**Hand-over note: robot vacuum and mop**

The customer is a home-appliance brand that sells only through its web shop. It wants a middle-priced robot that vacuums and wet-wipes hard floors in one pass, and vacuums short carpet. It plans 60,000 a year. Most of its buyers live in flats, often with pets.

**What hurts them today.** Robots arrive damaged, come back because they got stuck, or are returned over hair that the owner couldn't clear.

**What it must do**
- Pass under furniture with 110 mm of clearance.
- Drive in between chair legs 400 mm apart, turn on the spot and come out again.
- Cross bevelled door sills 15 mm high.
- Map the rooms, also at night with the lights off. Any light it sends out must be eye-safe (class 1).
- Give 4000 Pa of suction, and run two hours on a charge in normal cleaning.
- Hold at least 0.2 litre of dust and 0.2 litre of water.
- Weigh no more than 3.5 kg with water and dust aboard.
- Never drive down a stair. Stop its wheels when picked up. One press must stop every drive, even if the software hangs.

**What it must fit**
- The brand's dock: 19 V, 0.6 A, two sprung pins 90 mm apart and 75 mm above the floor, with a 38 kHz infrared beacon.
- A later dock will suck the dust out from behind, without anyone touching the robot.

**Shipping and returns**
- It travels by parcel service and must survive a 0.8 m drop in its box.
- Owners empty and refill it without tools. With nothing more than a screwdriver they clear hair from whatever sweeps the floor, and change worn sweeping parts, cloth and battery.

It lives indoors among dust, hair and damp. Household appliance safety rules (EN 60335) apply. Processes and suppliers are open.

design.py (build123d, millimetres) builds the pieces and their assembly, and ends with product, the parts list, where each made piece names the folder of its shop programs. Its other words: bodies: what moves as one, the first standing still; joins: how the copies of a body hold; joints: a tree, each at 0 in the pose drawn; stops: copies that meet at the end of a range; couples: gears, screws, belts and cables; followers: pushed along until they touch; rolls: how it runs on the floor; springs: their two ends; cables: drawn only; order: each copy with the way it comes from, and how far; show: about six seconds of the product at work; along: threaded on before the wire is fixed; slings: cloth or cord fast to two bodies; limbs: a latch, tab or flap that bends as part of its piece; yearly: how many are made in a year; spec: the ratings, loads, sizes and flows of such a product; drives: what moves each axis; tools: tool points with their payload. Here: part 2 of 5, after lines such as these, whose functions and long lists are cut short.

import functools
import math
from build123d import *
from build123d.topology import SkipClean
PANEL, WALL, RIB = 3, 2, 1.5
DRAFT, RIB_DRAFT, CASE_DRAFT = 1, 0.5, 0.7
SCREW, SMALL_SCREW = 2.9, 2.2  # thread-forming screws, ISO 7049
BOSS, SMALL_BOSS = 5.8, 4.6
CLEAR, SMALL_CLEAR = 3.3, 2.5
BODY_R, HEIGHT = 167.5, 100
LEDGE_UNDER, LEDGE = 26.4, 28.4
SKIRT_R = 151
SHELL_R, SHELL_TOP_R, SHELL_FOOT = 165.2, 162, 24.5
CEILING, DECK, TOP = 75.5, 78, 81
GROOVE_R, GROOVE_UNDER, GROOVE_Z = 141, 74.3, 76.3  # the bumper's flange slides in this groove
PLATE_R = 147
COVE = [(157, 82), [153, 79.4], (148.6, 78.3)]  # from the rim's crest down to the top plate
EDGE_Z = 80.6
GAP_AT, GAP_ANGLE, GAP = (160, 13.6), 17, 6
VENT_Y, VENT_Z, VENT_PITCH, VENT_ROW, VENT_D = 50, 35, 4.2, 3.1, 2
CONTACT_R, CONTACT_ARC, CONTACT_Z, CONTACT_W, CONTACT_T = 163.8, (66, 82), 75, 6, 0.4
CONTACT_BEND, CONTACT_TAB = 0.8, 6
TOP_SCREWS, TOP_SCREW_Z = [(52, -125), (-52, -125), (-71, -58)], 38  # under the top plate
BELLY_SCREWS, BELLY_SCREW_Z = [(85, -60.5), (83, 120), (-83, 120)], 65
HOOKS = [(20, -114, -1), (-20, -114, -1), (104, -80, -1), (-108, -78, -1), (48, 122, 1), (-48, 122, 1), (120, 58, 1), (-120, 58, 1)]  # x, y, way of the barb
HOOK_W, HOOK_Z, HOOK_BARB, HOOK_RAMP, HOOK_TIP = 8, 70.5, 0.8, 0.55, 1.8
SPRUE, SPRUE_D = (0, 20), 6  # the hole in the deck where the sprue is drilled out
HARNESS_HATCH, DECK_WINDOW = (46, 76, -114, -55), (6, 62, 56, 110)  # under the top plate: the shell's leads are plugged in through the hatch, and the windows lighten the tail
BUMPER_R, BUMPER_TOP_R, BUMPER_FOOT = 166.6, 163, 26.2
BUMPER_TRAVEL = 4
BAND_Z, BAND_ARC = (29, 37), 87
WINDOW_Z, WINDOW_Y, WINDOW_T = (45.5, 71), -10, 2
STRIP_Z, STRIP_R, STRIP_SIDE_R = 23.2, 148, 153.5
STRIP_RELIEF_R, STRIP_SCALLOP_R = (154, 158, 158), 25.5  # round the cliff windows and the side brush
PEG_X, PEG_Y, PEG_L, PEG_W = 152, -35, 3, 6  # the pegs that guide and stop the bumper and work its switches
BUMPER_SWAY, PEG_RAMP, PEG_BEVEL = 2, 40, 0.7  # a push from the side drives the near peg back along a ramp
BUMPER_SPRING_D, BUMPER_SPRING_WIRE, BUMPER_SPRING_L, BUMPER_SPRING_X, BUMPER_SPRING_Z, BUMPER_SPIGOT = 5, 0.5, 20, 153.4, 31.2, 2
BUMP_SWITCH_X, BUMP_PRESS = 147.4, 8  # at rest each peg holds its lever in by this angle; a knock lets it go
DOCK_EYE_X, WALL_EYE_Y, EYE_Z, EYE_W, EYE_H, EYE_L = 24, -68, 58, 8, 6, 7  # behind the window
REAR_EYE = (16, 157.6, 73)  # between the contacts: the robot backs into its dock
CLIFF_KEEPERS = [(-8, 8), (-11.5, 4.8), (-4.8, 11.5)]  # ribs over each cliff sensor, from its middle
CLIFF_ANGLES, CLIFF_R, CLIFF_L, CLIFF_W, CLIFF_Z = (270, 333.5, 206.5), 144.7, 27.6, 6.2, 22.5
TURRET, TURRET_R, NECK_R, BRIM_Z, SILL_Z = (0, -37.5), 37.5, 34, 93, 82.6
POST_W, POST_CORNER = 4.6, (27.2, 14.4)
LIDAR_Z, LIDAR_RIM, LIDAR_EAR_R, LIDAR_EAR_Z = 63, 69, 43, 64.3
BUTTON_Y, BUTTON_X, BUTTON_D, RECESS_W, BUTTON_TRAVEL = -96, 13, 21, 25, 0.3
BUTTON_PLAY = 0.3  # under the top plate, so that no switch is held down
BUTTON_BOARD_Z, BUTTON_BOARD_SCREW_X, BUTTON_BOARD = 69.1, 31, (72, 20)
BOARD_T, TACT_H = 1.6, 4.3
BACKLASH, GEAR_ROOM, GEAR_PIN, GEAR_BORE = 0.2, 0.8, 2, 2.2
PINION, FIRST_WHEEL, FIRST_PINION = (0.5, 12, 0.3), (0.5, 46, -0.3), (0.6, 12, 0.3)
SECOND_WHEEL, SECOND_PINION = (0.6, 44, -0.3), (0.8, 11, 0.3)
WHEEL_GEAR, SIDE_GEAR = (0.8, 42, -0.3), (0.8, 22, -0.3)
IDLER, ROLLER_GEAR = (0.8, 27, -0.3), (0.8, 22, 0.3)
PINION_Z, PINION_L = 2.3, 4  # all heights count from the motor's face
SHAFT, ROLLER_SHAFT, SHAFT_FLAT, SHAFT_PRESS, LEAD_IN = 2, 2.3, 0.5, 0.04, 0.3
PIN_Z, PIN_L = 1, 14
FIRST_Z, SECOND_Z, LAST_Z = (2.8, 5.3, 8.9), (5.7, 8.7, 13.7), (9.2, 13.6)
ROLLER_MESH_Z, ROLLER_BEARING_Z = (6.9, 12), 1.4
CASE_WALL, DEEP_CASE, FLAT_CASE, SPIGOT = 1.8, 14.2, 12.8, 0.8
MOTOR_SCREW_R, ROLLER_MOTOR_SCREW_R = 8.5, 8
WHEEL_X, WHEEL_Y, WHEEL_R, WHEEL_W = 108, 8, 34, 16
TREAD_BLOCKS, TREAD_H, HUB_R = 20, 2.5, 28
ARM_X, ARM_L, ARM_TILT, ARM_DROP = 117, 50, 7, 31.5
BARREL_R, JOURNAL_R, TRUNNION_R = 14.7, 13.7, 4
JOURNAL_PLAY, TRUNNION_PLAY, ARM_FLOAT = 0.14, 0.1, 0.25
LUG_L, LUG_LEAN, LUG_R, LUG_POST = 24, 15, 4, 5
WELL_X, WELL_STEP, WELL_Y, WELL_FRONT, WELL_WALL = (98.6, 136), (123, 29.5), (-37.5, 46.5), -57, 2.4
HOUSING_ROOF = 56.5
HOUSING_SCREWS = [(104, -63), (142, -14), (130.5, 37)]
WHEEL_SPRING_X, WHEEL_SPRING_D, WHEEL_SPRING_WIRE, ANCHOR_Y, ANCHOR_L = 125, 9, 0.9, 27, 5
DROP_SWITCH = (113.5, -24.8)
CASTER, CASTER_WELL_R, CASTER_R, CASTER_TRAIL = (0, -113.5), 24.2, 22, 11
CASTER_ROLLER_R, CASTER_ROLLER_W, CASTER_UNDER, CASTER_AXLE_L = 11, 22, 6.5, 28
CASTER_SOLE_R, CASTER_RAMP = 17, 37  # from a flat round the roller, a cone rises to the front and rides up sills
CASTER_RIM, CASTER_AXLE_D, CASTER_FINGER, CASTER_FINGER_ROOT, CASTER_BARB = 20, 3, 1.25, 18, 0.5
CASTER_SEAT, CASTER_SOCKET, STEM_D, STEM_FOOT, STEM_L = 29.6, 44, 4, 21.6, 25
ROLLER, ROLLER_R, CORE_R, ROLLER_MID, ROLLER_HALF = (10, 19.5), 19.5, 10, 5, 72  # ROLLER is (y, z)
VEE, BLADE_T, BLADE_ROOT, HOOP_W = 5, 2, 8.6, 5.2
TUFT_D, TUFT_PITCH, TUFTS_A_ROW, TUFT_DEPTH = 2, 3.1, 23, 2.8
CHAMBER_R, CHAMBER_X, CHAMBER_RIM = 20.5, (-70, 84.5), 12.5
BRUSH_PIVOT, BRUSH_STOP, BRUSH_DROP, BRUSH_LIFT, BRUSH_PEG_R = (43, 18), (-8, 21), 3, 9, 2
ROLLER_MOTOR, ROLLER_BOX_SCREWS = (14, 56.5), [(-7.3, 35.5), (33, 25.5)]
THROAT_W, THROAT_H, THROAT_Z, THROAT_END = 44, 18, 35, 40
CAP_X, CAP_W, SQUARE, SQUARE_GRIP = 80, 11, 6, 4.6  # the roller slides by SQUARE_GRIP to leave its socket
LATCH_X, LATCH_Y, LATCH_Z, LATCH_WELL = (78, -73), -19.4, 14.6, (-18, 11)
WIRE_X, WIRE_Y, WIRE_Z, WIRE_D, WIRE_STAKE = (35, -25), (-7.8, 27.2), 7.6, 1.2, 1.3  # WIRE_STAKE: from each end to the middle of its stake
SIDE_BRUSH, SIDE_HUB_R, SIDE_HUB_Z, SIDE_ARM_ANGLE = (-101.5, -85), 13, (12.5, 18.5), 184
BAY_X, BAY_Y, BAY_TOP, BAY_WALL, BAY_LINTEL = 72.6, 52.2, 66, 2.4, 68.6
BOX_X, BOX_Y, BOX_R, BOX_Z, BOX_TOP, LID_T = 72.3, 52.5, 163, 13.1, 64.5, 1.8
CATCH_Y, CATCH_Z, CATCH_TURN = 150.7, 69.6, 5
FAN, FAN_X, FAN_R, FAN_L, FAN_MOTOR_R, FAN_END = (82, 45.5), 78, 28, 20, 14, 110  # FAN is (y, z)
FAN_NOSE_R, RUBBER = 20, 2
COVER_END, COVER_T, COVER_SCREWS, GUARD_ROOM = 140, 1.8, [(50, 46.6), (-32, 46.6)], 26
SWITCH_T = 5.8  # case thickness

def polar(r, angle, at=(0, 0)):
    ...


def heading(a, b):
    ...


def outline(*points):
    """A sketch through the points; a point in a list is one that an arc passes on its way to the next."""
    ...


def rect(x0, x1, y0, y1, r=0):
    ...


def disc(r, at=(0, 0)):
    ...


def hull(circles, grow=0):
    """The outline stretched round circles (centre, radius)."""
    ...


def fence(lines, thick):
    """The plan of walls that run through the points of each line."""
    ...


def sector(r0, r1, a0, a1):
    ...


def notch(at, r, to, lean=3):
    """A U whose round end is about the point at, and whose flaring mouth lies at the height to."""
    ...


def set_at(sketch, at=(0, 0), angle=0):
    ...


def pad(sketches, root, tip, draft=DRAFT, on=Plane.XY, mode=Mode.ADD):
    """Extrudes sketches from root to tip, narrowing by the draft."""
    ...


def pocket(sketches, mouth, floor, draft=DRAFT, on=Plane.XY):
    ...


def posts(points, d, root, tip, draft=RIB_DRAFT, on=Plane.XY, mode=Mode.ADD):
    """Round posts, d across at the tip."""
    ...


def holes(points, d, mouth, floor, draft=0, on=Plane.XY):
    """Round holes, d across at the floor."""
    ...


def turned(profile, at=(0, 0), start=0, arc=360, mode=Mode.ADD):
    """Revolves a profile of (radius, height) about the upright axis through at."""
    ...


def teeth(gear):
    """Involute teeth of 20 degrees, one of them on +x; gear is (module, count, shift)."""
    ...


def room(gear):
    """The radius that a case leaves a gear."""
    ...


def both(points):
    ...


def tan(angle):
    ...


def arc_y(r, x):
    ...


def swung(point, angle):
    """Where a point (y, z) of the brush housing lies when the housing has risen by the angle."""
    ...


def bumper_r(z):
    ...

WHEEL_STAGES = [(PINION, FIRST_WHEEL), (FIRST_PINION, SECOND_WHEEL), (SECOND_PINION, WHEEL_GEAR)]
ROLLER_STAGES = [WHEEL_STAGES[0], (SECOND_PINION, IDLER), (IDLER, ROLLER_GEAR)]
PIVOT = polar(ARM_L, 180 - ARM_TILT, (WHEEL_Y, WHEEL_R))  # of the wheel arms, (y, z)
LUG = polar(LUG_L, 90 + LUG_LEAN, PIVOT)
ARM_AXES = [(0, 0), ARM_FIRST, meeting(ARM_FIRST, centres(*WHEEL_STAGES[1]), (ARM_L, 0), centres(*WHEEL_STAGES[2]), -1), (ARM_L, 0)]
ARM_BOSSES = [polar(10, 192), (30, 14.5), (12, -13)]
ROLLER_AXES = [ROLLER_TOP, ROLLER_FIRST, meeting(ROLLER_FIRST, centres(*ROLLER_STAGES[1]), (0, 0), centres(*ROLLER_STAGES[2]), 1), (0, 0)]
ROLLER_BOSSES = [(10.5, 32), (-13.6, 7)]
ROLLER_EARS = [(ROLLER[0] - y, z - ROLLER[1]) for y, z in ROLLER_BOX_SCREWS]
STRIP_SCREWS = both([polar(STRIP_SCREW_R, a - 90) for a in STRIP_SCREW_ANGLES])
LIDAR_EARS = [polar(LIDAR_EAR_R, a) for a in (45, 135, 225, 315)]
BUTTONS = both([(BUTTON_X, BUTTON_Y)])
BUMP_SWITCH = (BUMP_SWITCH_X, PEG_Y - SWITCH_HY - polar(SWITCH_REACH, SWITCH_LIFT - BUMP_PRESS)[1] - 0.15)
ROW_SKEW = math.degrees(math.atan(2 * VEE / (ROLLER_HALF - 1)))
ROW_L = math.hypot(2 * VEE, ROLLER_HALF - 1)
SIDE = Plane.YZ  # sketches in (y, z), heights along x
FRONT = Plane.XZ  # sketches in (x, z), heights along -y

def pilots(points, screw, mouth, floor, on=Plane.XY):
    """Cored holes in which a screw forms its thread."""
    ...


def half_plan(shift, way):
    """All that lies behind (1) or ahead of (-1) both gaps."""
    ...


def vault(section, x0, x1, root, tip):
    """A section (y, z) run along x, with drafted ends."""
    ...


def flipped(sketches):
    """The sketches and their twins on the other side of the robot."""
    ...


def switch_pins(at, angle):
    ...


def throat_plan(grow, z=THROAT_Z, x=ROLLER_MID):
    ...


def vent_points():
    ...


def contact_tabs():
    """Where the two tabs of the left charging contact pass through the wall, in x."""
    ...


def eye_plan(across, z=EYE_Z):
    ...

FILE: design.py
def make_upper_shell():
    lidar_bosses = [(x + TURRET[0], y + TURRET[1]) for x, y in LIDAR_EARS]
    board_bosses = both([(BUTTON_BOARD_SCREW_X, BUTTON_Y)])
    with BuildPart(mode=Mode.PRIVATE) as rear_room:
        turned([(100, 20), (SHELL_R - WALL + 0.26, 20), (SHELL_TOP_R - 1.9, 78.8), (COVE[0][0], 79.8), (153.5, 77.5), (150.5, 76.3), (150.3, GROOVE_UNDER), (100, GROOVE_UNDER)], start=-90)
        pad(half_plan(GAP / 2 + WALL - 0.08, 1), 20, HEIGHT, mode=Mode.INTERSECT)
    with SkipClean(), BuildPart() as shell:
        turned([(GROOVE_R, LEDGE), (SKIRT_R + 0.3, LEDGE), (SKIRT_R + 0.4, SHELL_FOOT), (SHELL_R, SHELL_FOOT), (SHELL_TOP_R, EDGE_Z), *COVE, (COVE[-1][0] - 0.2, GROOVE_Z), (GROOVE_R, GROOVE_Z)], start=-90)
        pad(half_plan(GAP / 2, 1), SHELL_FOOT, HEIGHT, mode=Mode.INTERSECT)
        turned([(0, LEDGE), (SKIRT_R, LEDGE), (SKIRT_R - 0.8, GROOVE_Z), (GROOVE_R, GROOVE_Z), (GROOVE_R - 0.2, DECK), (0, DECK)], start=90)
        turned([(0, 20), (SKIRT_R - WALL + 0.14, 20), (SKIRT_R - WALL - 0.77, GROOVE_UNDER), (GROOVE_R - WALL, GROOVE_UNDER), (GROOVE_R - WALL - 0.2, CEILING), (0, CEILING)], start=90, mode=Mode.SUBTRACT)
        add(rear_room.part, mode=Mode.SUBTRACT)
        # pads of the charging contacts, opening of the bay
        pad(flipped([sector(SHELL_TOP_R - 0.6, CONTACT_R, CONTACT_ARC[0] - 1.2, CONTACT_ARC[1] + 0.9)]), BAY_LINTEL, EDGE_Z - 0.2, RIB_DRAFT)
        pocket(rect(-BAY_X - 1.3, BAY_X + 1.3, 120, 180), SHELL_FOOT - 1, BAY_LINTEL)
        pocket([rect(x - 0.5, x + 0.5, CONTACT_Z - CONTACT_W / 2, CONTACT_Z + CONTACT_W / 2) for x in contact_tabs() + [-x for x in contact_tabs()]], -170, -143, 0, FRONT)
        # bosses, wells and ribs under the deck
        posts(lidar_bosses, BOSS, CEILING + 1, LIDAR_RIM + WALL)
        posts(board_bosses, SMALL_BOSS, CEILING + 1, BUTTON_BOARD_Z + BOARD_T)
        posts(BELLY_SCREWS[:1], BOSS, CEILING + 1, BELLY_SCREW_Z)
        posts(BELLY_SCREWS[1:], BOSS, GROOVE_UNDER + 1, BELLY_SCREW_Z)
        posts(TOP_SCREWS, 9.6, CEILING + 1, TOP_SCREW_Z)
        pad([rect(x - HOOK_W / 2 - 1.8, x + HOOK_W / 2 + 1.8, y - s * 3.9, y + s * 1.7) for x, y, s in HOOKS], CEILING + 1, HOOK_Z, RIB_DRAFT)
        pad(flipped([rect(BOX_X - 3, BOX_X - 3 + RIB, 80, 116)]), CEILING + 1, BAY_LINTEL + COVER_T, RIB_DRAFT)  # hold the bay's cover down
        pad(rect(FAN_END - 4.2, FAN_END - 1.8, FAN[0] - 10, FAN[0] + 10), CEILING + 1, FAN[1] + 12, RIB_DRAFT)  # closes the blower's cradle
        holes([FAN], 2 * (FAN_MOTOR_R + RUBBER), FAN_END - 5, FAN_END - 1, 0, SIDE)
        posts(both([(DROP_SWITCH[0], DROP_SWITCH[1] - 2)]), 3, CEILING + 1, HOUSING_ROOF + 1.8 + SWITCH_T + 0.3)  # keep the drop switches on their pins
        pad([set_at(rect(CLIFF_R, SKIRT_R - 1.5, t - 0.95, t + 0.95), angle=a) for a, places in zip(CLIFF_ANGLES, CLIFF_KEEPERS) for t in places], GROOVE_UNDER + 0.5, LEDGE + 0.1, RIB_DRAFT)  # and the cliff sensors in their seats
        pad(rect(-11, 11, CATCH_Y + 0.2, CATCH_Y + 2), DECK - 0.2, BAY_LINTEL, RIB_DRAFT)  # keeper of the cartridge's catch
        pilots(lidar_bosses, SCREW, LIDAR_RIM + WALL, DECK)
        pilots(board_bosses, SMALL_SCREW, BUTTON_BOARD_Z + BOARD_T, DECK - 1.2)
        pilots(BELLY_SCREWS, SCREW, BELLY_SCREW_Z, GROOVE_UNDER)
        holes(TOP_SCREWS, 6.6, DECK, TOP_SCREW_Z + WALL, RIB_DRAFT)
        holes(TOP_SCREWS, CLEAR, TOP_SCREW_Z + WALL, TOP_SCREW_Z)
        pocket([rect(x - HOOK_W / 2 - 0.3, x + HOOK_W / 2 + 0.3, y - s * 2.4, y + s * 0.15) for x, y, s in HOOKS], DECK, HOOK_Z, RIB_DRAFT)
        pocket([disc(TURRET_R + 0.3, TURRET), hull([(p, BUTTON_D / 2 + 2) for p in BUTTONS]), disc(SPRUE_D / 2, SPRUE), rect(*HARNESS_HATCH, 5), *flipped([rect(*DECK_WINDOW, 6)])], DECK, CEILING, 0)
        # openings in the skirt for the bumper's switches and the infrared eyes
        pocket(flipped([rect(BUMP_SWITCH_X - 10, BUMP_SWITCH_X + 6, BUMP_SWITCH[1] - 8, PEG_Y + PEG_L + BUMPER_TRAVEL + 2)]), LEDGE, LEDGE + 12, 3)
        pocket([eye_plan(DOCK_EYE_X), eye_plan(-DOCK_EYE_X)], 155, 142, 0, FRONT)
        pocket(eye_plan(WALL_EYE_Y), -142, -126, 0, SIDE)
        pocket([eye_plan(s * REAR_EYE[0], REAR_EYE[2]) for s in (1, -1)], -170, -REAR_EYE[1], 0, FRONT)
        # vents on both flanks
        add([Solid.make_cylinder(VENT_D / 2, 12, Plane((s * (arc_y(SHELL_TOP_R, y) - 6), y, z), z_dir=(s, 0, 0))) for y, z in vent_points() for s in (1, -1)], mode=Mode.SUBTRACT)
    return shell.part.clean()


def make_top_plate():
    with BuildPart() as plate:
        turned([(0, DECK), (GROOVE_R - 0.5, DECK), (GROOVE_R + 0.5, TOP - WALL), (PLATE_R, TOP - WALL), (PLATE_R, TOP - 0.8), [PLATE_R - 0.23, TOP - 0.23], (PLATE_R - 0.8, TOP), (0, TOP)])
        pocket(hull([(p, RECESS_W / 2) for p in BUTTONS]), TOP, TOP - 0.4, 0)
        pocket([disc(TURRET_R + 0.3, TURRET), *(disc(BUTTON_D / 2 + 0.3, p) for p in BUTTONS)], TOP, DECK, 0)
        pad([rect(x - HOOK_W / 2, x + HOOK_W / 2, y - s * 1.3, y) for x, y, s in HOOKS], DECK, HOOK_Z - HOOK_TIP, RIB_DRAFT)  # snap hooks
        for x, y, s in HOOKS:
            barb = [(-0.5, 0.35), (HOOK_BARB, -HOOK_RAMP), (HOOK_BARB, -HOOK_RAMP - 0.3), (0, -HOOK_TIP), (-0.5, -HOOK_TIP)]  # its ramp lets the plate be prised off
            pad(outline(*((y + s * u, HOOK_Z + v) for u, v in barb)), x - HOOK_W / 2 + 0.3, x + HOOK_W / 2 - 0.3, 0, SIDE)
    return plate.part


def turret_room():
    return [(0, LIDAR_RIM), (TURRET_R - 1.8, LIDAR_RIM), (TURRET_R - 2, TOP - 1), (NECK_R - 1.9, TOP - 0.4), (NECK_R - 2.2, HEIGHT - 4), (NECK_R - 4, HEIGHT - 2), (0, HEIGHT - 2)]


def make_turret_cap():
    low, high = SILL_Z + 0.3, BRIM_Z - 0.6
    with BuildPart(mode=Mode.PRIVATE) as side_window:
        pad(rect(-50, POST_CORNER[1] + 0.3, low - 0.3, high + 0.3, 3.5), TURRET_R, 1, RIB_DRAFT, SIDE)
        pad(rect(POST_W / 2, 60, low - 0.5, high + 0.5, 4), -20, 50, 0, FRONT, Mode.INTERSECT)
    with BuildPart() as cap:
        turned([(0, LIDAR_RIM), (TURRET_R + 0.1, LIDAR_RIM), (TURRET_R - 0.1, TOP + 0.6), (NECK_R, SILL_Z - 0.2), (NECK_R - 0.1, BRIM_Z - 0.2), (TURRET_R, BRIM_Z + 0.1), (TURRET_R - 0.1, HEIGHT - 4), [TURRET_R - 1.27, HEIGHT - 1.17], (TURRET_R - 4.1, HEIGHT), (0, HEIGHT)], start=-90)
        pad([hull([(p, 4), ((p[0] * 0.8, p[1] * 0.8), 5)]) for p in LIDAR_EARS], LIDAR_RIM, LIDAR_RIM + WALL, 0)
        turned(turret_room(), start=-90, mode=Mode.SUBTRACT)
        add([side_window.part, side_window.part.mirror(SIDE)], mode=Mode.SUBTRACT)
        pocket(rect(-POST_CORNER[0] - 0.2, POST_CORNER[0] + 0.2, low - 0.2, high + 0.2, 3.5), -TURRET_R, -POST_CORNER[1], RIB_DRAFT, FRONT)
        holes(LIDAR_EARS, CLEAR, LIDAR_RIM, LIDAR_RIM + WALL)
    return cap.part


def make_button():
    foot, r, flange = BUTTON_BOARD_Z + BOARD_T + TACT_H, BUTTON_D / 2, DECK - BUTTON_PLAY
    with BuildPart() as button:
        turned([(0, foot), (1.4, foot), (1.5, TOP - 1.4), (r - 1.3, TOP - 1.4), (r - 1.2, flange - 1.2), (r + 1.4, flange - 1.2), (r + 1.4, flange), (r, flange), (r, TOP - 0.2), (r - 0.4, TOP + 0.2), (0, TOP + 0.2)])
    return button.part


def make_charging_contact():
    """The left contact; the right one is the same, turned over."""
    ends = [polar(CONTACT_R - CONTACT_BEND, a) for a in CONTACT_ARC]

    def path(t):
        r, (a, b), mid = CONTACT_BEND + t, CONTACT_ARC, sum(CONTACT_ARC) / 2
        return [(ends[0][0] + r, ends[0][1] - CONTACT_TAB), polar(r, 0, ends[0]), list(polar(r, a / 2, ends[0])), polar(r, a, ends[0]), list(polar(CONTACT_R + t, mid)), polar(r, b, ends[1]), list(polar(r, 90 + b / 2, ends[1])), polar(r, 180, ends[1]), (ends[1][0] - r, ends[1][1] - CONTACT_TAB)]

    with BuildPart() as contact:
        pad(outline(*path(CONTACT_T), *path(0)[::-1]), -CONTACT_W / 2, CONTACT_W / 2, 0)
    return contact.part


# ---------------------------------------------------------------- bumper
def window_band(grow, depth):
    """The band of the bumper's skin that the window takes, with its round ends."""
    (low, high), end = WINDOW_Z, WINDOW_Y + grow
    r = (high - low) / 2 + grow
    with BuildPart() as band:
        a, b = low - grow, high + grow
        turned([(bumper_r(a) - WINDOW_T, a + 0.3), (bumper_r(a) + depth, a - depth * 0.15), (bumper_r(b) + depth, b + depth * 0.15), (bumper_r(b) - WINDOW_T, b - 0.3)], start=90)
        pad(outline((-180, a - 1), (end - r - 1, a - 1), [end, (a + b) / 2], (end - r - 1, b + 1), (-180, b + 1)), -180, 180, 0, SIDE, Mode.INTERSECT)
    return band.part

def make_bumper():
    flange = GROOVE_Z + 0.2
    with BuildPart(mode=Mode.PRIVATE) as room_inside:
        turned([(100, 20), (bumper_r(20) - 2.2, 20), (bumper_r(42) - 2.2, 42), (bumper_r(45) - 3.2, 45), (bumper_r(78.8) - 3.2, 78.8), (COVE[0][0], 79.8), (154, 77.6), (152, flange), (100, flange)], start=90)
        pad(half_plan(-GAP / 2 - 1.7, -1), 20, HEIGHT, mode=Mode.INTERSECT)
    with BuildPart() as bumper:
        turned([(STRIP_SIDE_R, BUMPER_FOOT), (BUMPER_R, BUMPER_FOOT), (BUMPER_TOP_R, EDGE_Z), *COVE, (COVE[-1][0], flange), (STRIP_SIDE_R - 1, flange)], start=90)
        pad(half_plan(-GAP / 2, -1), BUMPER_FOOT, HEIGHT, mode=Mode.INTERSECT)
        turned([(BUMPER_R - 1.5, BUMPER_FOOT + 0.4), (BUMPER_R, BUMPER_FOOT + 0.4), (BODY_R, BAND_Z[0]), (BODY_R - 0.1, BAND_Z[1]), (BUMPER_R - 1.9, BAND_Z[1] + 1)], start=270 - BAND_ARC, arc=2 * BAND_ARC)  # rubbing band
        add(room_inside.part, mode=Mode.SUBTRACT)
        # ribs that end in the strip's screw bosses
        with BuildPart(mode=Mode.PRIVATE) as ribs:
            pad([hull([(p, SMALL_BOSS / 2 + 0.45), ((p[0] * 1.02, p[1] * 1.02), SMALL_BOSS / 2 + 0.5)]) for p in STRIP_SCREWS], EDGE_Z - 1, BUMPER_FOOT, RIB_DRAFT)
            turned([(0, 20), (bumper_r(20) - 1, 20), (bumper_r(EDGE_Z) - 1, EDGE_Z), (0, EDGE_Z)], start=90, mode=Mode.INTERSECT)
        add(ribs.part)
        pilots(STRIP_SCREWS, SMALL_SCREW, BUMPER_FOOT, BUMPER_FOOT + 13)
        add(window_band(0.15, 1), mode=Mode.SUBTRACT)
        pocket([rect(x - 7, x + 7, EYE_Z - 6, EYE_Z + 6, 2) for x in (DOCK_EYE_X, -DOCK_EYE_X)], 170, 150, RIB_DRAFT, FRONT)  # for the infrared eyes
        pocket(rect(-153, -141, EYE_Z - 6, EYE_Z + 6, 2), 90, 42, RIB_DRAFT, FRONT)
    return bumper.part


def make_bumper_window():
    with BuildPart() as window:
        add(window_band(0, 0))
    return window.part


def make_bumper_strip():
    with BuildPart() as strip:
        turned([(STRIP_R, STRIP_Z), (BUMPER_R - 2, STRIP_Z), [BUMPER_R - 0.7, STRIP_Z + 1.2], (BUMPER_R, BUMPER_FOOT), (STRIP_R - 0.1, BUMPER_FOOT)], start=90)
        pad(half_plan(-GAP / 2, -1), BUMPER_FOOT, STRIP_Z, mode=Mode.INTERSECT)
        reliefs = [set_at(outline((135, -30), (r - 7, -22.5), [r - 2, -18.8], (r, -13), (r, 13), [r - 2, 18.8], (r - 7, 22.5), (135, 30)), angle=a) for a, r in zip(CLIFF_ANGLES, STRIP_RELIEF_R)]
        for relief in (reliefs, flipped([sector(120, STRIP_SIDE_R, CLIFF_ANGLES[1] - 360, 12)]), disc(STRIP_SCALLOP_R, SIDE_BRUSH)):
            pocket(relief, STRIP_Z, BUMPER_FOOT)
        holes(STRIP_SCREWS, 4.7, STRIP_Z, STRIP_Z + 1.8)
        holes(STRIP_SCREWS, SMALL_CLEAR, STRIP_Z, BUMPER_FOOT)
        x0, x1, rear = PEG_X - PEG_W / 2, PEG_X + PEG_W / 2, PEG_Y + PEG_L
        pad(flipped([outline((x0 + PEG_BEVEL, PEG_Y), (x1, PEG_Y), (x1, rear), (x0, rear), (x0, PEG_Y + PEG_BEVEL / tan(PEG_RAMP)))]), BUMPER_FOOT, BUMPER_SPRING_Z + 3, RIB_DRAFT)  # guide pegs
        posts(both([(BUMPER_SPRING_X, BUMPER_SPRING_Z)]), 2.2, -PEG_Y - 2, -PEG_Y - PEG_L - BUMPER_SPIGOT, on=FRONT)  # spigots for the springs
    return strip.part


def coil(d, wire, length):
    """The room that a fitted spring takes, without its turns and hooks."""
    with BuildPart() as spring:
        turned([(d / 2 - wire, 0), (d / 2, 0), (d / 2, length), (d / 2 - wire, length)])
    return spring.part


def make_bumper_spring():
    return coil(BUMPER_SPRING_D, BUMPER_SPRING_WIRE, BUMPER_SPRING_L)


# ---------------------------------------------------------------- gears and gear cases
def lead_in(d, z):
    turned([(0, z), (d / 2 + LEAD_IN, z), (d / 2, z + LEAD_IN), (0, z + LEAD_IN)], mode=Mode.SUBTRACT)


def d_cut(d):
    """The section of a motor's shaft with its flat."""
    y = d / 2 - SHAFT_FLAT
    x = math.sqrt(d * d / 4 - y * y)
    return outline((x, y), (-x, y), [0, -d / 2])


def pinion(shaft):
    with BuildPart() as gear:
        pad(teeth(PINION), 0, PINION_L, 0)
        pocket(d_cut(shaft - SHAFT_PRESS), 0, PINION_L, 0)
        lead_in(shaft - SHAFT_PRESS, 0)
    return gear.part


def make_motor_pinion():
    return pinion(SHAFT)


def make_roller_pinion():
    return pinion(ROLLER_SHAFT)


def cluster(wheel, small, heights):
    with BuildPart() as gear:
        pad(teeth(wheel), heights[0], heights[1], 0)
        pad(teeth(small), heights[1], heights[2], 0)
        turned([(3, heights[0]), (room(wheel) - 3.8, heights[0]), (room(wheel) - 4, heights[0] + 1), (3.2, heights[0] + 1)], mode=Mode.SUBTRACT)
        holes([(0, 0)], GEAR_BORE - 0.06, heights[0], heights[-1], RIB_DRAFT)
    return gear.part


def make_first_gear():
    return cluster(FIRST_WHEEL, FIRST_PINION, FIRST_Z)


def make_second_gear():
    return cluster(SECOND_WHEEL, SECOND_PINION, SECOND_Z)


def make_roller_first_gear():
    return cluster(FIRST_WHEEL, SECOND_PINION, (*FIRST_Z[:2], ROLLER_MESH_Z[1]))


def make_idler_gear():
    low, high = ROLLER_MESH_Z
    with BuildPart() as gear:
        pad(teeth(IDLER), low, high, 0)
        for face, way in ((low, 1), (high, -1)):
            turned([(3, face), (room(IDLER) - 4.4, face), (room(IDLER) - 4.6, face + 1.5 * way), (3.2, face + 1.5 * way)], mode=Mode.SUBTRACT)
        holes([(0, 0)], GEAR_BORE - 0.06, low, high, RIB_DRAFT)
    return gear.part


def case_circles(axes, stages, motor_r, bosses):
    return [(axes[0], motor_r), *((p, room(stage[1])) for p, stage in zip(axes[1:], stages)), *((p, 1.9) for p in bosses)]


def motor_screws(axes, r):
    return [polar(r, heading(*axes[:2]) + a, axes[0]) for a in (90, -90)]


def gear_case(circles, depth, bosses, second=SECOND_Z[0]):
    """The tub of a gearbox: the motor stands on its floor, and two pins are pressed into it."""
    pins = [c[0] for c in circles[1:3]]
    wall = hull(circles).outer_wire()
    pad(hull(circles, CASE_WALL), 0, depth + SPIGOT, CASE_DRAFT)
    pocket(hull(circles, 0.12), depth + SPIGOT, WALL, CASE_DRAFT)
    pad([hull([(p, SMALL_BOSS / 2 + 0.1), (tuple(wall.closest_points(p)[0])[:2], 1.4)]) for p in bosses], WALL, depth, CASE_DRAFT)
    posts(pins[:1], 5, WALL, FIRST_Z[0] - 0.2, 0)
    posts(pins[1:], 4.2, WALL, second - 0.2, DRAFT)
    pilots(bosses, SMALL_SCREW, depth, WALL)


def gear_lid(circles, depth, bosses, tops):
    """Its lid, which a spigot centres in the tub; a collar keeps the pinion on its shaft."""
    pins = [c[0] for c in circles[1:3]]
    pad(hull(circles, CASE_WALL - 0.16), depth + SPIGOT, depth + WALL, 0)
    pad(hull(circles, 0.02), depth + SPIGOT, depth, 10)
    for pin, top in zip(pins, tops):
        posts([pin], 4.4, depth, top + 0.2)
    collar = PINION_Z + PINION_L + 0.4
    posts([circles[0][0]], 6.8, depth, collar)
    holes([circles[0][0]], 4.4, collar, depth, RIB_DRAFT)
    end = PIN_Z + PIN_L + 0.15
    if end + 1 > depth + WALL:
        posts(pins, 4.4, depth + WALL, end + 1, 0)
    holes(pins, GEAR_PIN + 0.05, min(tops), end, RIB_DRAFT)  # blind, so that the pins are captive
    holes(bosses, SMALL_CLEAR, depth, depth + WALL)


def motor_seat(axes, boss=6, r=MOTOR_SCREW_R, screw=2):
    holes(axes[:1], boss + 0.1, 0, WALL)
    holes(motor_screws(axes, r), screw + 0.3, 0, WALL)
    holes(axes[1:3], GEAR_PIN - 0.02, ROLLER_MESH_Z[0], PIN_Z)


def flats(d, across):
    """A round with two flats."""
    x, y = math.sqrt(d * d - across * across) / 2, across / 2
    return outline((x, -y), [d / 2, 0], (x, y), (-x, y), [-d / 2, 0], (-x, -y))


def square(side):
    return rect(-side / 2, side / 2, -side / 2, side / 2, 0.5)


# ---------------------------------------------------------------- wheel modules; z runs outboard from the motor's face
ARM_CIRCLES = case_circles(ARM_AXES, WHEEL_STAGES, BARREL_R - CASE_WALL + 0.2, ARM_BOSSES)
ARM_LUG = polar(LUG_L, 90 + LUG_LEAN + ARM_TILT)
WHEEL_MID = WHEEL_X - ARM_X
WHEEL_BEARING_Z = -4


def lug_plan():
    return hull([(polar(LUG_L - 7, 90 + LUG_LEAN + ARM_TILT), LUG_R), (ARM_LUG, LUG_R)])


def make_left_wheel_arm():
    axle = [ARM_AXES[-1]]
    with BuildPart() as arm:
        gear_case(ARM_CIRCLES, DEEP_CASE, ARM_BOSSES)
        pad(lug_plan(), 0, 3, 0)
        posts([ARM_LUG], LUG_POST, 3, DEEP_CASE + SPIGOT)  # the spring hooks round it
        posts([(0, 0)], 2 * BARREL_R - 0.4, 0, WELL_X[0] + ARM_FLOAT - ARM_X, CASE_DRAFT)  # barrel round the motor
        posts([(0, 0)], 2 * JOURNAL_R - 0.15, WELL_X[0] + ARM_FLOAT - ARM_X, WELL_X[0] - 4 - ARM_X, DRAFT)
        holes([(0, 0)], 24.6, WELL_X[0] - 4 - ARM_X, 0, CASE_DRAFT)
        posts(axle, 19.6, 0, WHEEL_BEARING_Z - 1.4, DRAFT)
        holes(axle, 15.94, WALL, WHEEL_BEARING_Z + 2.8, 3)
        holes(axle, 15.94, WHEEL_BEARING_Z + 2.8, WHEEL_BEARING_Z)  # seat of a 688 bearing
        holes(axle, 13.6, WHEEL_BEARING_Z, WHEEL_BEARING_Z - 1.4)
        motor_seat(ARM_AXES)
    return arm.part


def make_left_arm_cover():
    face = DEEP_CASE + WALL
    with BuildPart() as cover:
        gear_lid(ARM_CIRCLES, DEEP_CASE, ARM_BOSSES, (FIRST_Z[2], SECOND_Z[2]))
        pad(lug_plan(), DEEP_CASE + SPIGOT, face, 0)
        posts([(0, 0)], 11, face, WELL_X[1] - ARM_X - 0.2, 0)
        posts([(0, 0)], 2 * TRUNNION_R - 0.05, face, WELL_X[1] + WELL_WALL - ARM_X)
        holes([(0, 0)], 4.3, DEEP_CASE, WELL_X[1] - ARM_X + 0.6, RIB_DRAFT)
        holes(ARM_AXES[-1:], 6.2, DEEP_CASE, face)
    return cover.part


def mirrored(piece, about):
    with BuildPart() as twin:
        mirror(piece, about)
    return twin.part


def make_right_wheel_arm():
    return mirrored(make_left_wheel_arm(), Plane.XZ)


def make_right_arm_cover():
    return mirrored(make_left_arm_cover(), Plane.XZ)


def make_wheel_gear():
    with BuildPart() as gear:
        pad(teeth(WHEEL_GEAR), *LAST_Z, 0)
        turned([(4.6, LAST_Z[0] + WALL), (13.6, LAST_Z[0] + WALL), (13.8, LAST_Z[1]), (4.4, LAST_Z[1])], mode=Mode.SUBTRACT)
        posts([(0, 0)], 5.92, LAST_Z[1], DEEP_CASE + WALL - 0.2, DRAFT)
        posts([(0, 0)], 9.8, LAST_Z[0], WHEEL_BEARING_Z + 5, DRAFT)
        posts([(0, 0)], 8.04, WHEEL_BEARING_Z + 5, WHEEL_BEARING_Z + 2.4, 0)  # in a 688 bearing
        posts([(0, 0)], 7.87, WHEEL_BEARING_Z + 2.4, WHEEL_BEARING_Z, 2)
        pad(flats(7.8, 6), WHEEL_BEARING_Z, WHEEL_MID - 0.7, CASE_DRAFT)
        holes([(0, 0)], 3.4, DEEP_CASE + WALL, 1, CASE_DRAFT)
        pilots([(0, 0)], SCREW, WHEEL_MID - 0.7, -0.5)
    return gear.part


def hub_rim():
    half = WHEEL_W / 2
    return [(HUB_R - 0.15, -half), (HUB_R, -1.5), (HUB_R + 1, -1.4), (HUB_R + 1.05, 0), (HUB_R + 1, 1.4), (HUB_R, 1.5), (HUB_R - 0.15, half)]


def make_wheel_hub():
    """Built about the wheel's middle."""
    half, nose = WHEEL_W / 2, WHEEL_BEARING_Z - WHEEL_MID
    with BuildPart() as hub:
        turned([(0, -3), (HUB_R - 2.1, -3), (HUB_R - 1.9, -half), *hub_rim(), (HUB_R - 1.8, half), (HUB_R - 2.1, -1), (5.3, -1), (5.1, nose), (0, nose)])
        pad([set_at(rect(4.8, HUB_R - 1.5, -0.6, 0.6), angle=30 + 60 * k) for k in range(6)], -1, 2, 0)
        pocket(flats(7.9, 6.05), nose, -1, CASE_DRAFT)
        holes([(0, 0)], CLEAR, -1, -3)
    return hub.part


def make_tyre():
    half, pitch = WHEEL_W / 2, 360 / TREAD_BLOCKS
    with BuildPart() as tyre:
        turned([*hub_rim(), (WHEEL_R - TREAD_H - 0.15, half), (WHEEL_R - TREAD_H, 0), (WHEEL_R - TREAD_H - 0.15, -half)], start=pitch / 4)
        for row, end in enumerate((half, -half)):  # two staggered rows of blocks
            middles = [(k + row / 2) * pitch for k in range(TREAD_BLOCKS)]
            pad([outline(polar(WHEEL_R - TREAD_H - 1, a - 5.4), polar(WHEEL_R, a - 4.7), list(polar(WHEEL_R, a)), polar(WHEEL_R, a + 4.7), polar(WHEEL_R - TREAD_H - 1, a + 5.4)) for a in middles], 0, end)
    return tyre.part


def housing_plan(grow):
    (x0, x1), (step_x, step_y), cut = WELL_X, WELL_STEP, 3 + 0.6 * grow
    return outline((x0 - grow, WELL_FRONT - grow), (x1 + grow - cut, WELL_FRONT - grow), (x1 + grow, WELL_FRONT - grow + cut), (x1 + grow, step_y + grow), (step_x + grow, step_y + grow), (step_x + grow, WELL_Y[1] + grow), (x0 - grow, WELL_Y[1] + grow))


def make_left_wheel_housing():
    """Caps the well, closes the bearings of arm and brush housing, and carries stop, spring and switch."""
    foot, roof, axle = PIVOT[1], HOUSING_ROOF + 1.8, (WHEEL_Y, WHEEL_R)
    lean = ARM_DROP - LUG_LEAN
    slot_end = PIVOT[0] + (roof - foot) * tan(lean) + LUG_R * math.hypot(1, tan(lean))
    stop_z = WHEEL_R + math.sqrt((room(WHEEL_GEAR) + CASE_WALL) ** 2 - 4**2)
    raised = swung(BRUSH_STOP, BRUSH_LIFT)
    with BuildPart() as housing:
        pad(housing_plan(1.9), foot, roof, RIB_DRAFT)
        add(vault(disc(WHEEL_R + 3.8, axle), WELL_X[0] - 1.6, ARM_X + 1.9, roof - 1, CEILING))
        pad([hull([(HOUSING_SCREWS[0], 4), ((HOUSING_SCREWS[0][0], WELL_FRONT - 1), 4.1)]), hull([(HOUSING_SCREWS[1], 4), ((WELL_X[1] + 1, HOUSING_SCREWS[1][1]), 4.1)]), rect(WELL_STEP[0] + 1, HOUSING_SCREWS[2][0] + 4, WELL_STEP[1] + 1, HOUSING_SCREWS[2][1] + 4)], foot, foot + WALL, 0)
        pocket(housing_plan(0.1), foot, HOUSING_ROOF, RIB_DRAFT)
        add(vault(disc(WHEEL_R + 2, axle), WELL_X[0] + 0.15, ARM_X + 0.1, HOUSING_ROOF - 0.01, CEILING), mode=Mode.SUBTRACT)
        holes(HOUSING_SCREWS, CLEAR, foot, foot + WALL)
        pocket(notch(PIVOT, JOURNAL_R + JOURNAL_PLAY, 30), WELL_X[0] - 3, WELL_X[0] + 1, 0, SIDE)
        pocket(notch(PIVOT, TRUNNION_R + TRUNNION_PLAY, 30), WELL_X[1] - 1, WELL_X[1] + 3, 0, SIDE)
        for y, end in ((BRUSH_PIVOT[0], BRUSH_PIVOT[1] + BRUSH_PEG_R + 0.2), (raised[0], raised[1] + BRUSH_PEG_R)):
            pad(rect(WELL_X[0] - 1.85, WELL_X[0] - 0.15, y - 2.1, y + 2.1), foot, end, RIB_DRAFT)  # tongues over the brush housing's pegs
        pad(rect(ARM_X + 0.2, ARM_X + 4, WHEEL_Y + 4, WHEEL_Y + 7), HOUSING_ROOF, stop_z, 0)  # the arm's upper stop
        pocket(rect(ARM_X - 0.6, ARM_X + DEEP_CASE + WALL + 0.6, LUG[0] - LUG_R - 1.5, slot_end), HOUSING_ROOF, roof, 0)  # the lug's slot ends the drop
        posts(switch_pins(DROP_SWITCH, 0), 2, roof, roof + 4)
        pad(rect(WHEEL_SPRING_X - 1.8, WHEEL_SPRING_X + 1.8, ANCHOR_Y - ANCHOR_L, ANCHOR_Y), roof, LUG[1] + 3.5, RIB_DRAFT)  # the spring's anchor
        pad(rect(WHEEL_SPRING_X - 1.4, WHEEL_SPRING_X + 1.4, ANCHOR_Y - 1, ANCHOR_Y + 1.5), LUG[1] + 1.5, LUG[1] + 3.5, 0)
        pocket(rect(WHEEL_SPRING_X - 1.8, WHEEL_SPRING_X + 1.8, ANCHOR_Y - 0.1, ANCHOR_Y + 1.9), HOUSING_ROOF, LUG[1] + 1.5, RIB_DRAFT)
    return housing.part


def make_right_wheel_housing():
    return mirrored(make_left_wheel_housing(), SIDE)


WHEEL_SPRING_Y = (LUG[0] + LUG_POST / 2 + 0.1, ANCHOR_Y - ANCHOR_L)


def make_wheel_spring():
    return coil(WHEEL_SPRING_D, WHEEL_SPRING_WIRE, WHEEL_SPRING_Y[1] - WHEEL_SPRING_Y[0])


# ---------------------------------------------------------------- caster, about its swivel axis
def make_caster_body():
    axle, half, rim = (CASTER_TRAIL, CASTER_ROLLER_R), CASTER_ROLLER_W / 2 + 0.4, CASTER_RIM
    dome = lambda t: [(0, CASTER_UNDER + t), (15 - t / 2, CASTER_UNDER + t), [20 - t * 0.8, 10 + t * 0.6], (CASTER_R - t, 16), (CASTER_R + 0.1 - t, rim), (0, rim)]
    cone = lambda t: [(0, 0), *((CASTER_SOLE_R + (z - CASTER_UNDER - t * math.hypot(1, tan(CASTER_RAMP))) / tan(CASTER_RAMP), z) for z in (0, CASTER_SOCKET)), (0, CASTER_SOCKET)]
    with BuildPart() as body:
        turned(dome(0), start=-90)
        turned(cone(0), (0, CASTER_TRAIL), 90, mode=Mode.INTERSECT)
        with BuildPart(mode=Mode.SUBTRACT):
            turned(dome(1.8), start=-90)
            turned(cone(1.8), (0, CASTER_TRAIL), 90, mode=Mode.INTERSECT)
        with BuildPart(mode=Mode.PRIVATE) as arch:
            add(vault(notch(axle, CASTER_ROLLER_R + 2.6, 0, 1), -half - 3.8, half + 3.8, CASTER_UNDER + 1, 30))
            turned([*dome(0.8)[:-2], (CASTER_R - 0.75, rim), (CASTER_R - 0.9, 30), (0, 30)], start=-90, mode=Mode.INTERSECT)
            turned(cone(0.8), (0, CASTER_TRAIL), 90, mode=Mode.INTERSECT)
        add(arch.part)
        posts([(0, 0)], 7.4, CASTER_UNDER + 1, CASTER_SEAT)
        add(vault(notch(axle, CASTER_ROLLER_R + 0.8, 0, 1), -half - 0.1, half + 0.1, CASTER_UNDER - 1, 30), mode=Mode.SUBTRACT)
        # Each end of the axle lies in a slot that opens downward, behind a barbed finger: the roller pulls out by hand.
        (y, z), r, end = axle, CASTER_AXLE_D / 2 + 0.05, CASTER_AXLE_L / 2 + 0.1
        front = y - r - CASTER_FINGER
        barb = outline((y - r - 0.3, z - 3.4), (y - r + CASTER_BARB, z - 1.5), (y - r + CASTER_BARB, z - 1.2), (y - r - 0.3, z - 0.1))
        pocket(notch(axle, r, 0, 0.5), -end, end, 0, SIDE)
        slot = outline((half - 1, front - 1.2), (end + 1.3, front - 1.2), (end + 1.3, y - 0.6), (end - 0.1, y - 0.6), (end - 0.1, front), (half - 1, front))
        pocket(flipped([slot]), CASTER_UNDER, CASTER_FINGER_ROOT, 0.6)
        pocket(flipped([rect(half - 0.4, end + 1.15, y - r, y - 0.5)]), z - 0.5, 30, -0.6)  # the barbs are formed through these windows
        for s in (1, -1):
            pad(barb, s * (half + 0.4), s * (end - 0.2), 0, SIDE)
        holes([(0, 0)], STEM_D - 0.08, CASTER_SEAT, STEM_FOOT)
    return body.part


def make_caster_roller():
    half = CASTER_ROLLER_W / 2
    with BuildPart() as roller:
        side = [(1.7, half), (3.2, half), (3.4, 1), (6.4, 1), (6.6, half - 0.6), (8.2, half - 0.6), [10.3, half / 2]]  # bore, hub, coring, barrel
        turned([*side, (CASTER_ROLLER_R, 0), *(type(p)((p[0], -p[1])) for p in side[::-1]), (1.6, 0)])
        turned([(10.55, 2.6), [10, half / 2], (7.9, half - 0.6), (7.9, half), (12, half), (12, 2.6)], start=-18, arc=36, mode=Mode.SUBTRACT)  # shallow recess in the tread
    return roller.part


STEM_GROOVE = (CASTER_SOCKET + 0.2 - STEM_FOOT, 0.65, 3.2)  # height, width and diameter, for a DIN 6799 clip


def make_caster_stem():
    """Its foot is knurled where the caster grips it, and drawn smooth."""
    r, (z, w, d) = STEM_D / 2, STEM_GROOVE
    with BuildPart() as stem:
        turned([(0, 0), (r - LEAD_IN, 0), (r, LEAD_IN), (r, z), (d / 2, z), (d / 2, z + w), (r, z + w), (r, STEM_L - LEAD_IN), (r - LEAD_IN, STEM_L), (0, STEM_L)])
    return stem.part


# ---------------------------------------------------------------- main brush
ROLLER_CIRCLES = [*case_circles(ROLLER_AXES, ROLLER_STAGES, 11.2, ROLLER_BOSSES), (ROLLER_AXES[3], 11.1)]  # the last leaves a step round the bearing's seat


def throat_way():
    with BuildPart() as way:
        pad(throat_plan(0), -THROAT_END, -ROLLER[0] - 3, RIB_DRAFT, FRONT)
    return way.part


def make_brush_housing():
    x0, x1 = CHAMBER_X
    pegs = [BRUSH_PIVOT, BRUSH_STOP]
    with BuildPart() as housing:
        add(vault(notch(ROLLER, CHAMBER_R + WALL, CHAMBER_RIM, 1), x0 - WALL, x1 + WALL + 0.3, CHAMBER_RIM, 50))
        pad(rect(ROLLER_MID - THROAT_W / 2 - WALL - 0.4, ROLLER_MID + THROAT_W / 2 + WALL + 0.4, ROLLER[0] + 1, THROAT_END - 6.8), CHAMBER_RIM, THROAT_Z + THROAT_H / 2 + WALL, RIB_DRAFT)
        pad(throat_plan(1.62), -THROAT_END + 8, -THROAT_END, RIB_DRAFT, FRONT)  # spigot for the bellows
        pad([rect(x, x + WALL, ROLLER[0] + CHAMBER_R, BRUSH_PIVOT[0] + 4) for x in (x0 - WALL + 0.4, x1 - 0.1)], CHAMBER_RIM + 1.5, BRUSH_PIVOT[1] + 5, RIB_DRAFT)
        for root, s in ((x0 - 1, -1), (x1 + 1, 1)):  # pivots and stop pegs
            posts(pegs, 2 * BRUSH_PEG_R + 1.2, root, s * (WELL_X[0] - WELL_WALL - 0.3), 0, SIDE)
            posts(pegs, 2 * BRUSH_PEG_R, root, s * (WELL_X[0] - 0.1), 0, SIDE)
        for y, z in ROLLER_BOX_SCREWS:  # bosses for the gearbox
            add(vault(notch((y, z), 2.8, CHAMBER_RIM, 1), x0 - WALL, x0 + 7, CHAMBER_RIM, z + 4))
        posts(ROLLER_BOX_SCREWS, SMALL_BOSS, x0 - 1, x0 - WALL, 0, SIDE)
        front = ROLLER[0] - CHAMBER_R - WALL - 0.2
        foot, top = LATCH_Z, LATCH_Z + 23
        latch = outline((front, CHAMBER_RIM), (front + 1.9, CHAMBER_RIM), (front + 1.55, top), (LATCH_Y - 1.5, top), (LATCH_Y - 1.8, foot + 2), (LATCH_Y - 5, foot + 2), (LATCH_Y - 5, foot), (LATCH_Y - 0.1, foot), (LATCH_Y + 0.2, top - 2), (front - 0.25, top - 2))
        pad(rect(LATCH_X[1] - 6.1, x0 - 1, front + 1, BRUSH_STOP[0] + 0.2), CHAMBER_RIM, BRUSH_STOP[1] + 2.8, RIB_DRAFT)  # joins the stop peg to the latch
        for x in LATCH_X:  # latches for the guard, sunk above the belly
            add(vault(latch, x - 6.5, x + 6.5, CHAMBER_RIM, top + 1))
            pad(rect(max(x - 5.5, x0 - WALL + 0.6), x + 5.5, front + 0.8, ROLLER[0] - 14), ROLLER[1], 32, RIB_DRAFT)
            pad(outline((LATCH_Y - 0.5, foot), (LATCH_Y + 1.1, foot + 1.8), (LATCH_Y + 1.1, foot + 2.4), (LATCH_Y - 0.5, foot + 2.4)), x - 3.5, x + 3.5, 0, SIDE)
            pocket(rect(x - 4, x + 4, LATCH_Y - 0.35, LATCH_Y + 1.7), top, foot + 2.4, RIB_DRAFT)
        add(vault(notch(ROLLER, CHAMBER_R, CHAMBER_RIM - 1, 1), x0 - 0.1, x1 + 0.1, CHAMBER_RIM - 1, 50), mode=Mode.SUBTRACT)
        add(throat_way(), mode=Mode.SUBTRACT)
        pocket(notch(ROLLER, 6.5, 0), x0 - 3, x0 + 1, 0, SIDE)
        pocket(rect(x1 - 1, x1 + 4, ROLLER[0] - CAP_W / 2 - 0.25, ROLLER[0] + CAP_W / 2 + 0.25), CHAMBER_RIM, ROLLER[1] + CAP_W / 2 + 0.05, RIB_DRAFT)
        pilots(ROLLER_BOX_SCREWS, SMALL_SCREW, x0 - WALL - 0.1, x0 + 5, SIDE)
    return housing.part


def make_roller_gear_case():
    low = ROLLER_BEARING_Z
    with BuildPart() as case:
        gear_case(ROLLER_CIRCLES, FLAT_CASE, ROLLER_BOSSES, ROLLER_MESH_Z[0])
        pad([hull([(p, 3.2), (ROLLER_AXES[2], 6)]) for p in ROLLER_EARS], 0, WALL, 0)
        posts([(0, 0)], 24.6, WALL, low + 4.8, DRAFT)
        holes([(0, 0)], 21.8, low + 4.8, low + 2.8, 3)
        holes([(0, 0)], 20.94, low + 2.8, low)  # seat of a 6801 bearing
        holes([(0, 0)], 18.6, low, low - 0.2, 30)
        holes([(0, 0)], 12.5, low, 0)
        holes(ROLLER_EARS, SMALL_CLEAR, 0, WALL)
        motor_seat(ROLLER_AXES, 10, ROLLER_MOTOR_SCREW_R, 2.5)
    return case.part


def make_roller_gear_lid():
    floor = FLAT_CASE + 4
    with BuildPart() as lid:
        gear_lid(ROLLER_CIRCLES, FLAT_CASE, ROLLER_BOSSES, (ROLLER_MESH_Z[1],) * 2)
        posts([(0, 0)], 12, FLAT_CASE + WALL, floor + 1.3, DRAFT)
        holes([(0, 0)], 8.94, FLAT_CASE, floor - 3, 3)
        holes([(0, 0)], 8.94, floor - 3, floor)  # seat of a 684 bearing
        holes([(0, 0)], 7.4, floor, floor + 0.2, 30)
    return lid.part


def make_roller_gear():
    (low, high), seat = ROLLER_MESH_Z, ROLLER_BEARING_Z + 5
    with BuildPart() as gear:
        pad(teeth(ROLLER_GEAR), low, high, 0)
        turned([(2.6, high), (6.3, high), (6.1, high - 2.8), (2.8, high - 2.8)], mode=Mode.SUBTRACT)
        posts([(0, 0)], 13.8, low, seat, 0)
        posts([(0, 0)], 12.04, seat, seat - 2.8, 0)  # in the 6801 bearing
        posts([(0, 0)], 11.8, seat - 2.8, -WALL, DRAFT)
        posts([(0, 0)], 5.2, high, FLAT_CASE, 0)
        posts([(0, 0)], 4.04, FLAT_CASE, FLAT_CASE + 2.8, 0)  # in the 684 bearing
        posts([(0, 0)], 3.7, FLAT_CASE + 2.8, FLAT_CASE + 3.8, 9)
        pocket(square(SQUARE + 0.25), -WALL, SQUARE_GRIP - WALL + 0.8, RIB_DRAFT)
        pocket(rect(*[-SQUARE / 2 - 0.5, SQUARE / 2 + 0.5] * 2, 0.9), -WALL, 0.5 - WALL, 40)  # lead-in
        holes([(0, 0)], 5.8, SQUARE_GRIP - WALL + 0.8, low, DRAFT)
    return gear.part


def row_place(turn, hand):
    """Where half a row of the V stands on the roller: its sketch runs from the apex outward, and up from the axis."""
    along = (hand * math.cos(math.radians(ROW_SKEW)), -math.sin(math.radians(ROW_SKEW)), 0)
    return Rotation(turn, 0, 0) * Location(Plane((hand * 0.6, VEE, 0), x_dir=along, z_dir=Vector(along).cross(Vector(0, 0, 1))))


def row_height(r, s, thick=0):
    return math.sqrt(r * r - (abs(VEE - 2 * VEE * s / ROW_L) + thick / 2) ** 2)


LANES = [x - ROLLER_MID for x in WIRE_X]  # where the guard's wires pass
TUFT_PLACES = [s for s in (1.6 + TUFT_PITCH * k for k in range(TUFTS_A_ROW)) if abs(0.6 + polar(s, ROW_SKEW)[0] - LANES[0]) > HOOP_W / 2 + TUFT_D / 2 + 0.2]


def tufts(d, tip):
    """The rods of half a row, from the floors of their holes out to the radius tip."""
    floors = [(s, row_height(CORE_R, s) - TUFT_DEPTH) for s in TUFT_PLACES]
    return [Solid.make_cylinder(d / 2, row_height(tip, s, d) - floor, Plane((s, floor, 0), z_dir=(0, 1, 0))) for s, floor in floors]


def blade_plans(s, thick):
    """The V on the top (1) or the underside (-1) of the roller."""
    return fence([[(-ROLLER_HALF + 2.2, -s * VEE), (0, s * VEE), (ROLLER_HALF - 2.2, -s * VEE)]], thick)


def blade_seats():
    """The grooves of blades and hoops."""
    with BuildPart() as seats:
        for s in (1, -1):
            pad(blade_plans(s, BLADE_T + 0.1), s * (CORE_R + 1), s * 5, DRAFT)
        for x in LANES:
            posts([(0, 0)], 2 * CORE_R + 2, x - HOOP_W / 2, x + HOOP_W / 2, 0, SIDE)
        holes([(0, 0)], 2 * BLADE_ROOT, -ROLLER_HALF, ROLLER_HALF, 0, SIDE)
    return seats.part


def make_roller_blade():
    """Both V-shaped blades, moulded into the core's grooves and tied round it by a hoop in each lane."""
    with BuildPart() as blades:
        for s in (1, -1):
            pad(blade_plans(s, BLADE_T - 0.1), s * 6, s * (ROLLER_R + 1), DRAFT)
        posts([(0, 0)], 2 * ROLLER_R, -ROLLER_HALF, ROLLER_HALF, 0, SIDE, Mode.INTERSECT)
        pocket([rect(x - HOOP_W / 2, x + HOOP_W / 2, -ROLLER_R, ROLLER_R) for x in LANES], -ROLLER_R - 1, ROLLER_R + 1, 0)
        holes([(0, 0)], 2 * CORE_R, -ROLLER_HALF, ROLLER_HALF, 0, SIDE)
        with BuildPart():
            add(blade_seats())
            posts([(0, 0)], 2 * CORE_R, -ROLLER_HALF, ROLLER_HALF, 0, SIDE, Mode.INTERSECT)
    return blades.part


def roller_drum():
    """The core's outside, along x, about the apex of the V."""
    end, tip = -ROLLER_HALF - 1.5, CHAMBER_X[0] - ROLLER_MID - SQUARE_GRIP
    with BuildPart() as drum:
        posts([(0, 0)], 2 * CORE_R, -ROLLER_HALF, ROLLER_HALF + 0.5, 0, SIDE)
        revolve(outline((end - 0.7, 0), (end + 0.2, 12.5), (-ROLLER_HALF - 0.15, 12.5), (-ROLLER_HALF + 0.1, CORE_R - 0.5), (-ROLLER_HALF + 0.1, 0)), Axis.X)  # flange that keeps hair off the drive
        pad(set_at(square(SQUARE), angle=45), end, tip, RIB_DRAFT, SIDE)
        add(blade_seats(), mode=Mode.SUBTRACT)
    return drum.part


def make_roller_core():
    end, tip = -ROLLER_HALF - 1.5, CHAMBER_X[0] - ROLLER_MID - SQUARE_GRIP
    with BuildPart() as core:
        add(roller_drum())
        holes([(0, 0)], 12.37, ROLLER_HALF + 0.5, ROLLER_HALF - 6, CASE_DRAFT, SIDE)  # seat of the plug
        pocket(outline(*(polar(6.1, 22.5 + 45 * k) for k in range(8))), ROLLER_HALF - 6, end + 2.2, RIB_DRAFT, SIDE)
        holes([(0, 0)], 2.6, end + 2.2, tip + 2, RIB_DRAFT, SIDE)
        add([row_place(turn, hand) * hole for turn in (90, 270) for hand in (1, -1) for hole in tufts(TUFT_D, CORE_R + 2)], mode=Mode.SUBTRACT)
    return core.part


def make_bristle_row():
    """Each tuft is folded round a wire staple that bites into its hole, and is drawn as one rod."""
    with BuildPart() as row:
        add(tufts(TUFT_D + 0.04, ROLLER_R))
    return row.part

def make_roller_plug():
    with BuildPart() as plug:
        turned([(1.47, -7.5), (3, -7.5), (3.15, 0), (4.85, 0), (5, -6), (6.14, -6), (6.22, 0), (12.5, 0), (12.5, 1.5), (3, 1.5), (2.9, 2.2), (1.47, 2.2)])
    return plug.part


def make_roller_cap():
    with BuildPart() as cap:
        pad(square(CAP_W), 0, 8, RIB_DRAFT)
        holes([(0, 0)], 5.94, 0, 4)  # for a sintered bush 3 x 6 x 4
        holes([(0, 0)], 4.6, 4, 6.6)
    return cap.part


def wire_stakes(staked):
    """Lugs beside the grooves of the guard's wires, or the bridges into which a hot tool forms them."""
    top, edge = WIRE_Z + 0.9, WIRE_D / 2 - 0.02
    for x in WIRE_X:
        for y in (WIRE_Y[0] + WIRE_STAKE, WIRE_Y[1] - WIRE_STAKE):
            if staked:
                pad(rect(x - edge - 1.2, x + edge + 1.2, y - 0.8, y + 0.8), top, top + 0.8, 0)
                pad(rect(x - edge, x + edge, y - 0.8, y + 0.8), top, WIRE_Z + WIRE_D / 2, 0)
            else:
                pad([rect(x + s * edge, x + s * (edge + 1.2), y - 0.8, y + 0.8) for s in (1, -1)], top, top + 0.8 + 1.1 * edge / 1.2, 0)


def make_brush_guard():
    return brush_guard(staked=True)
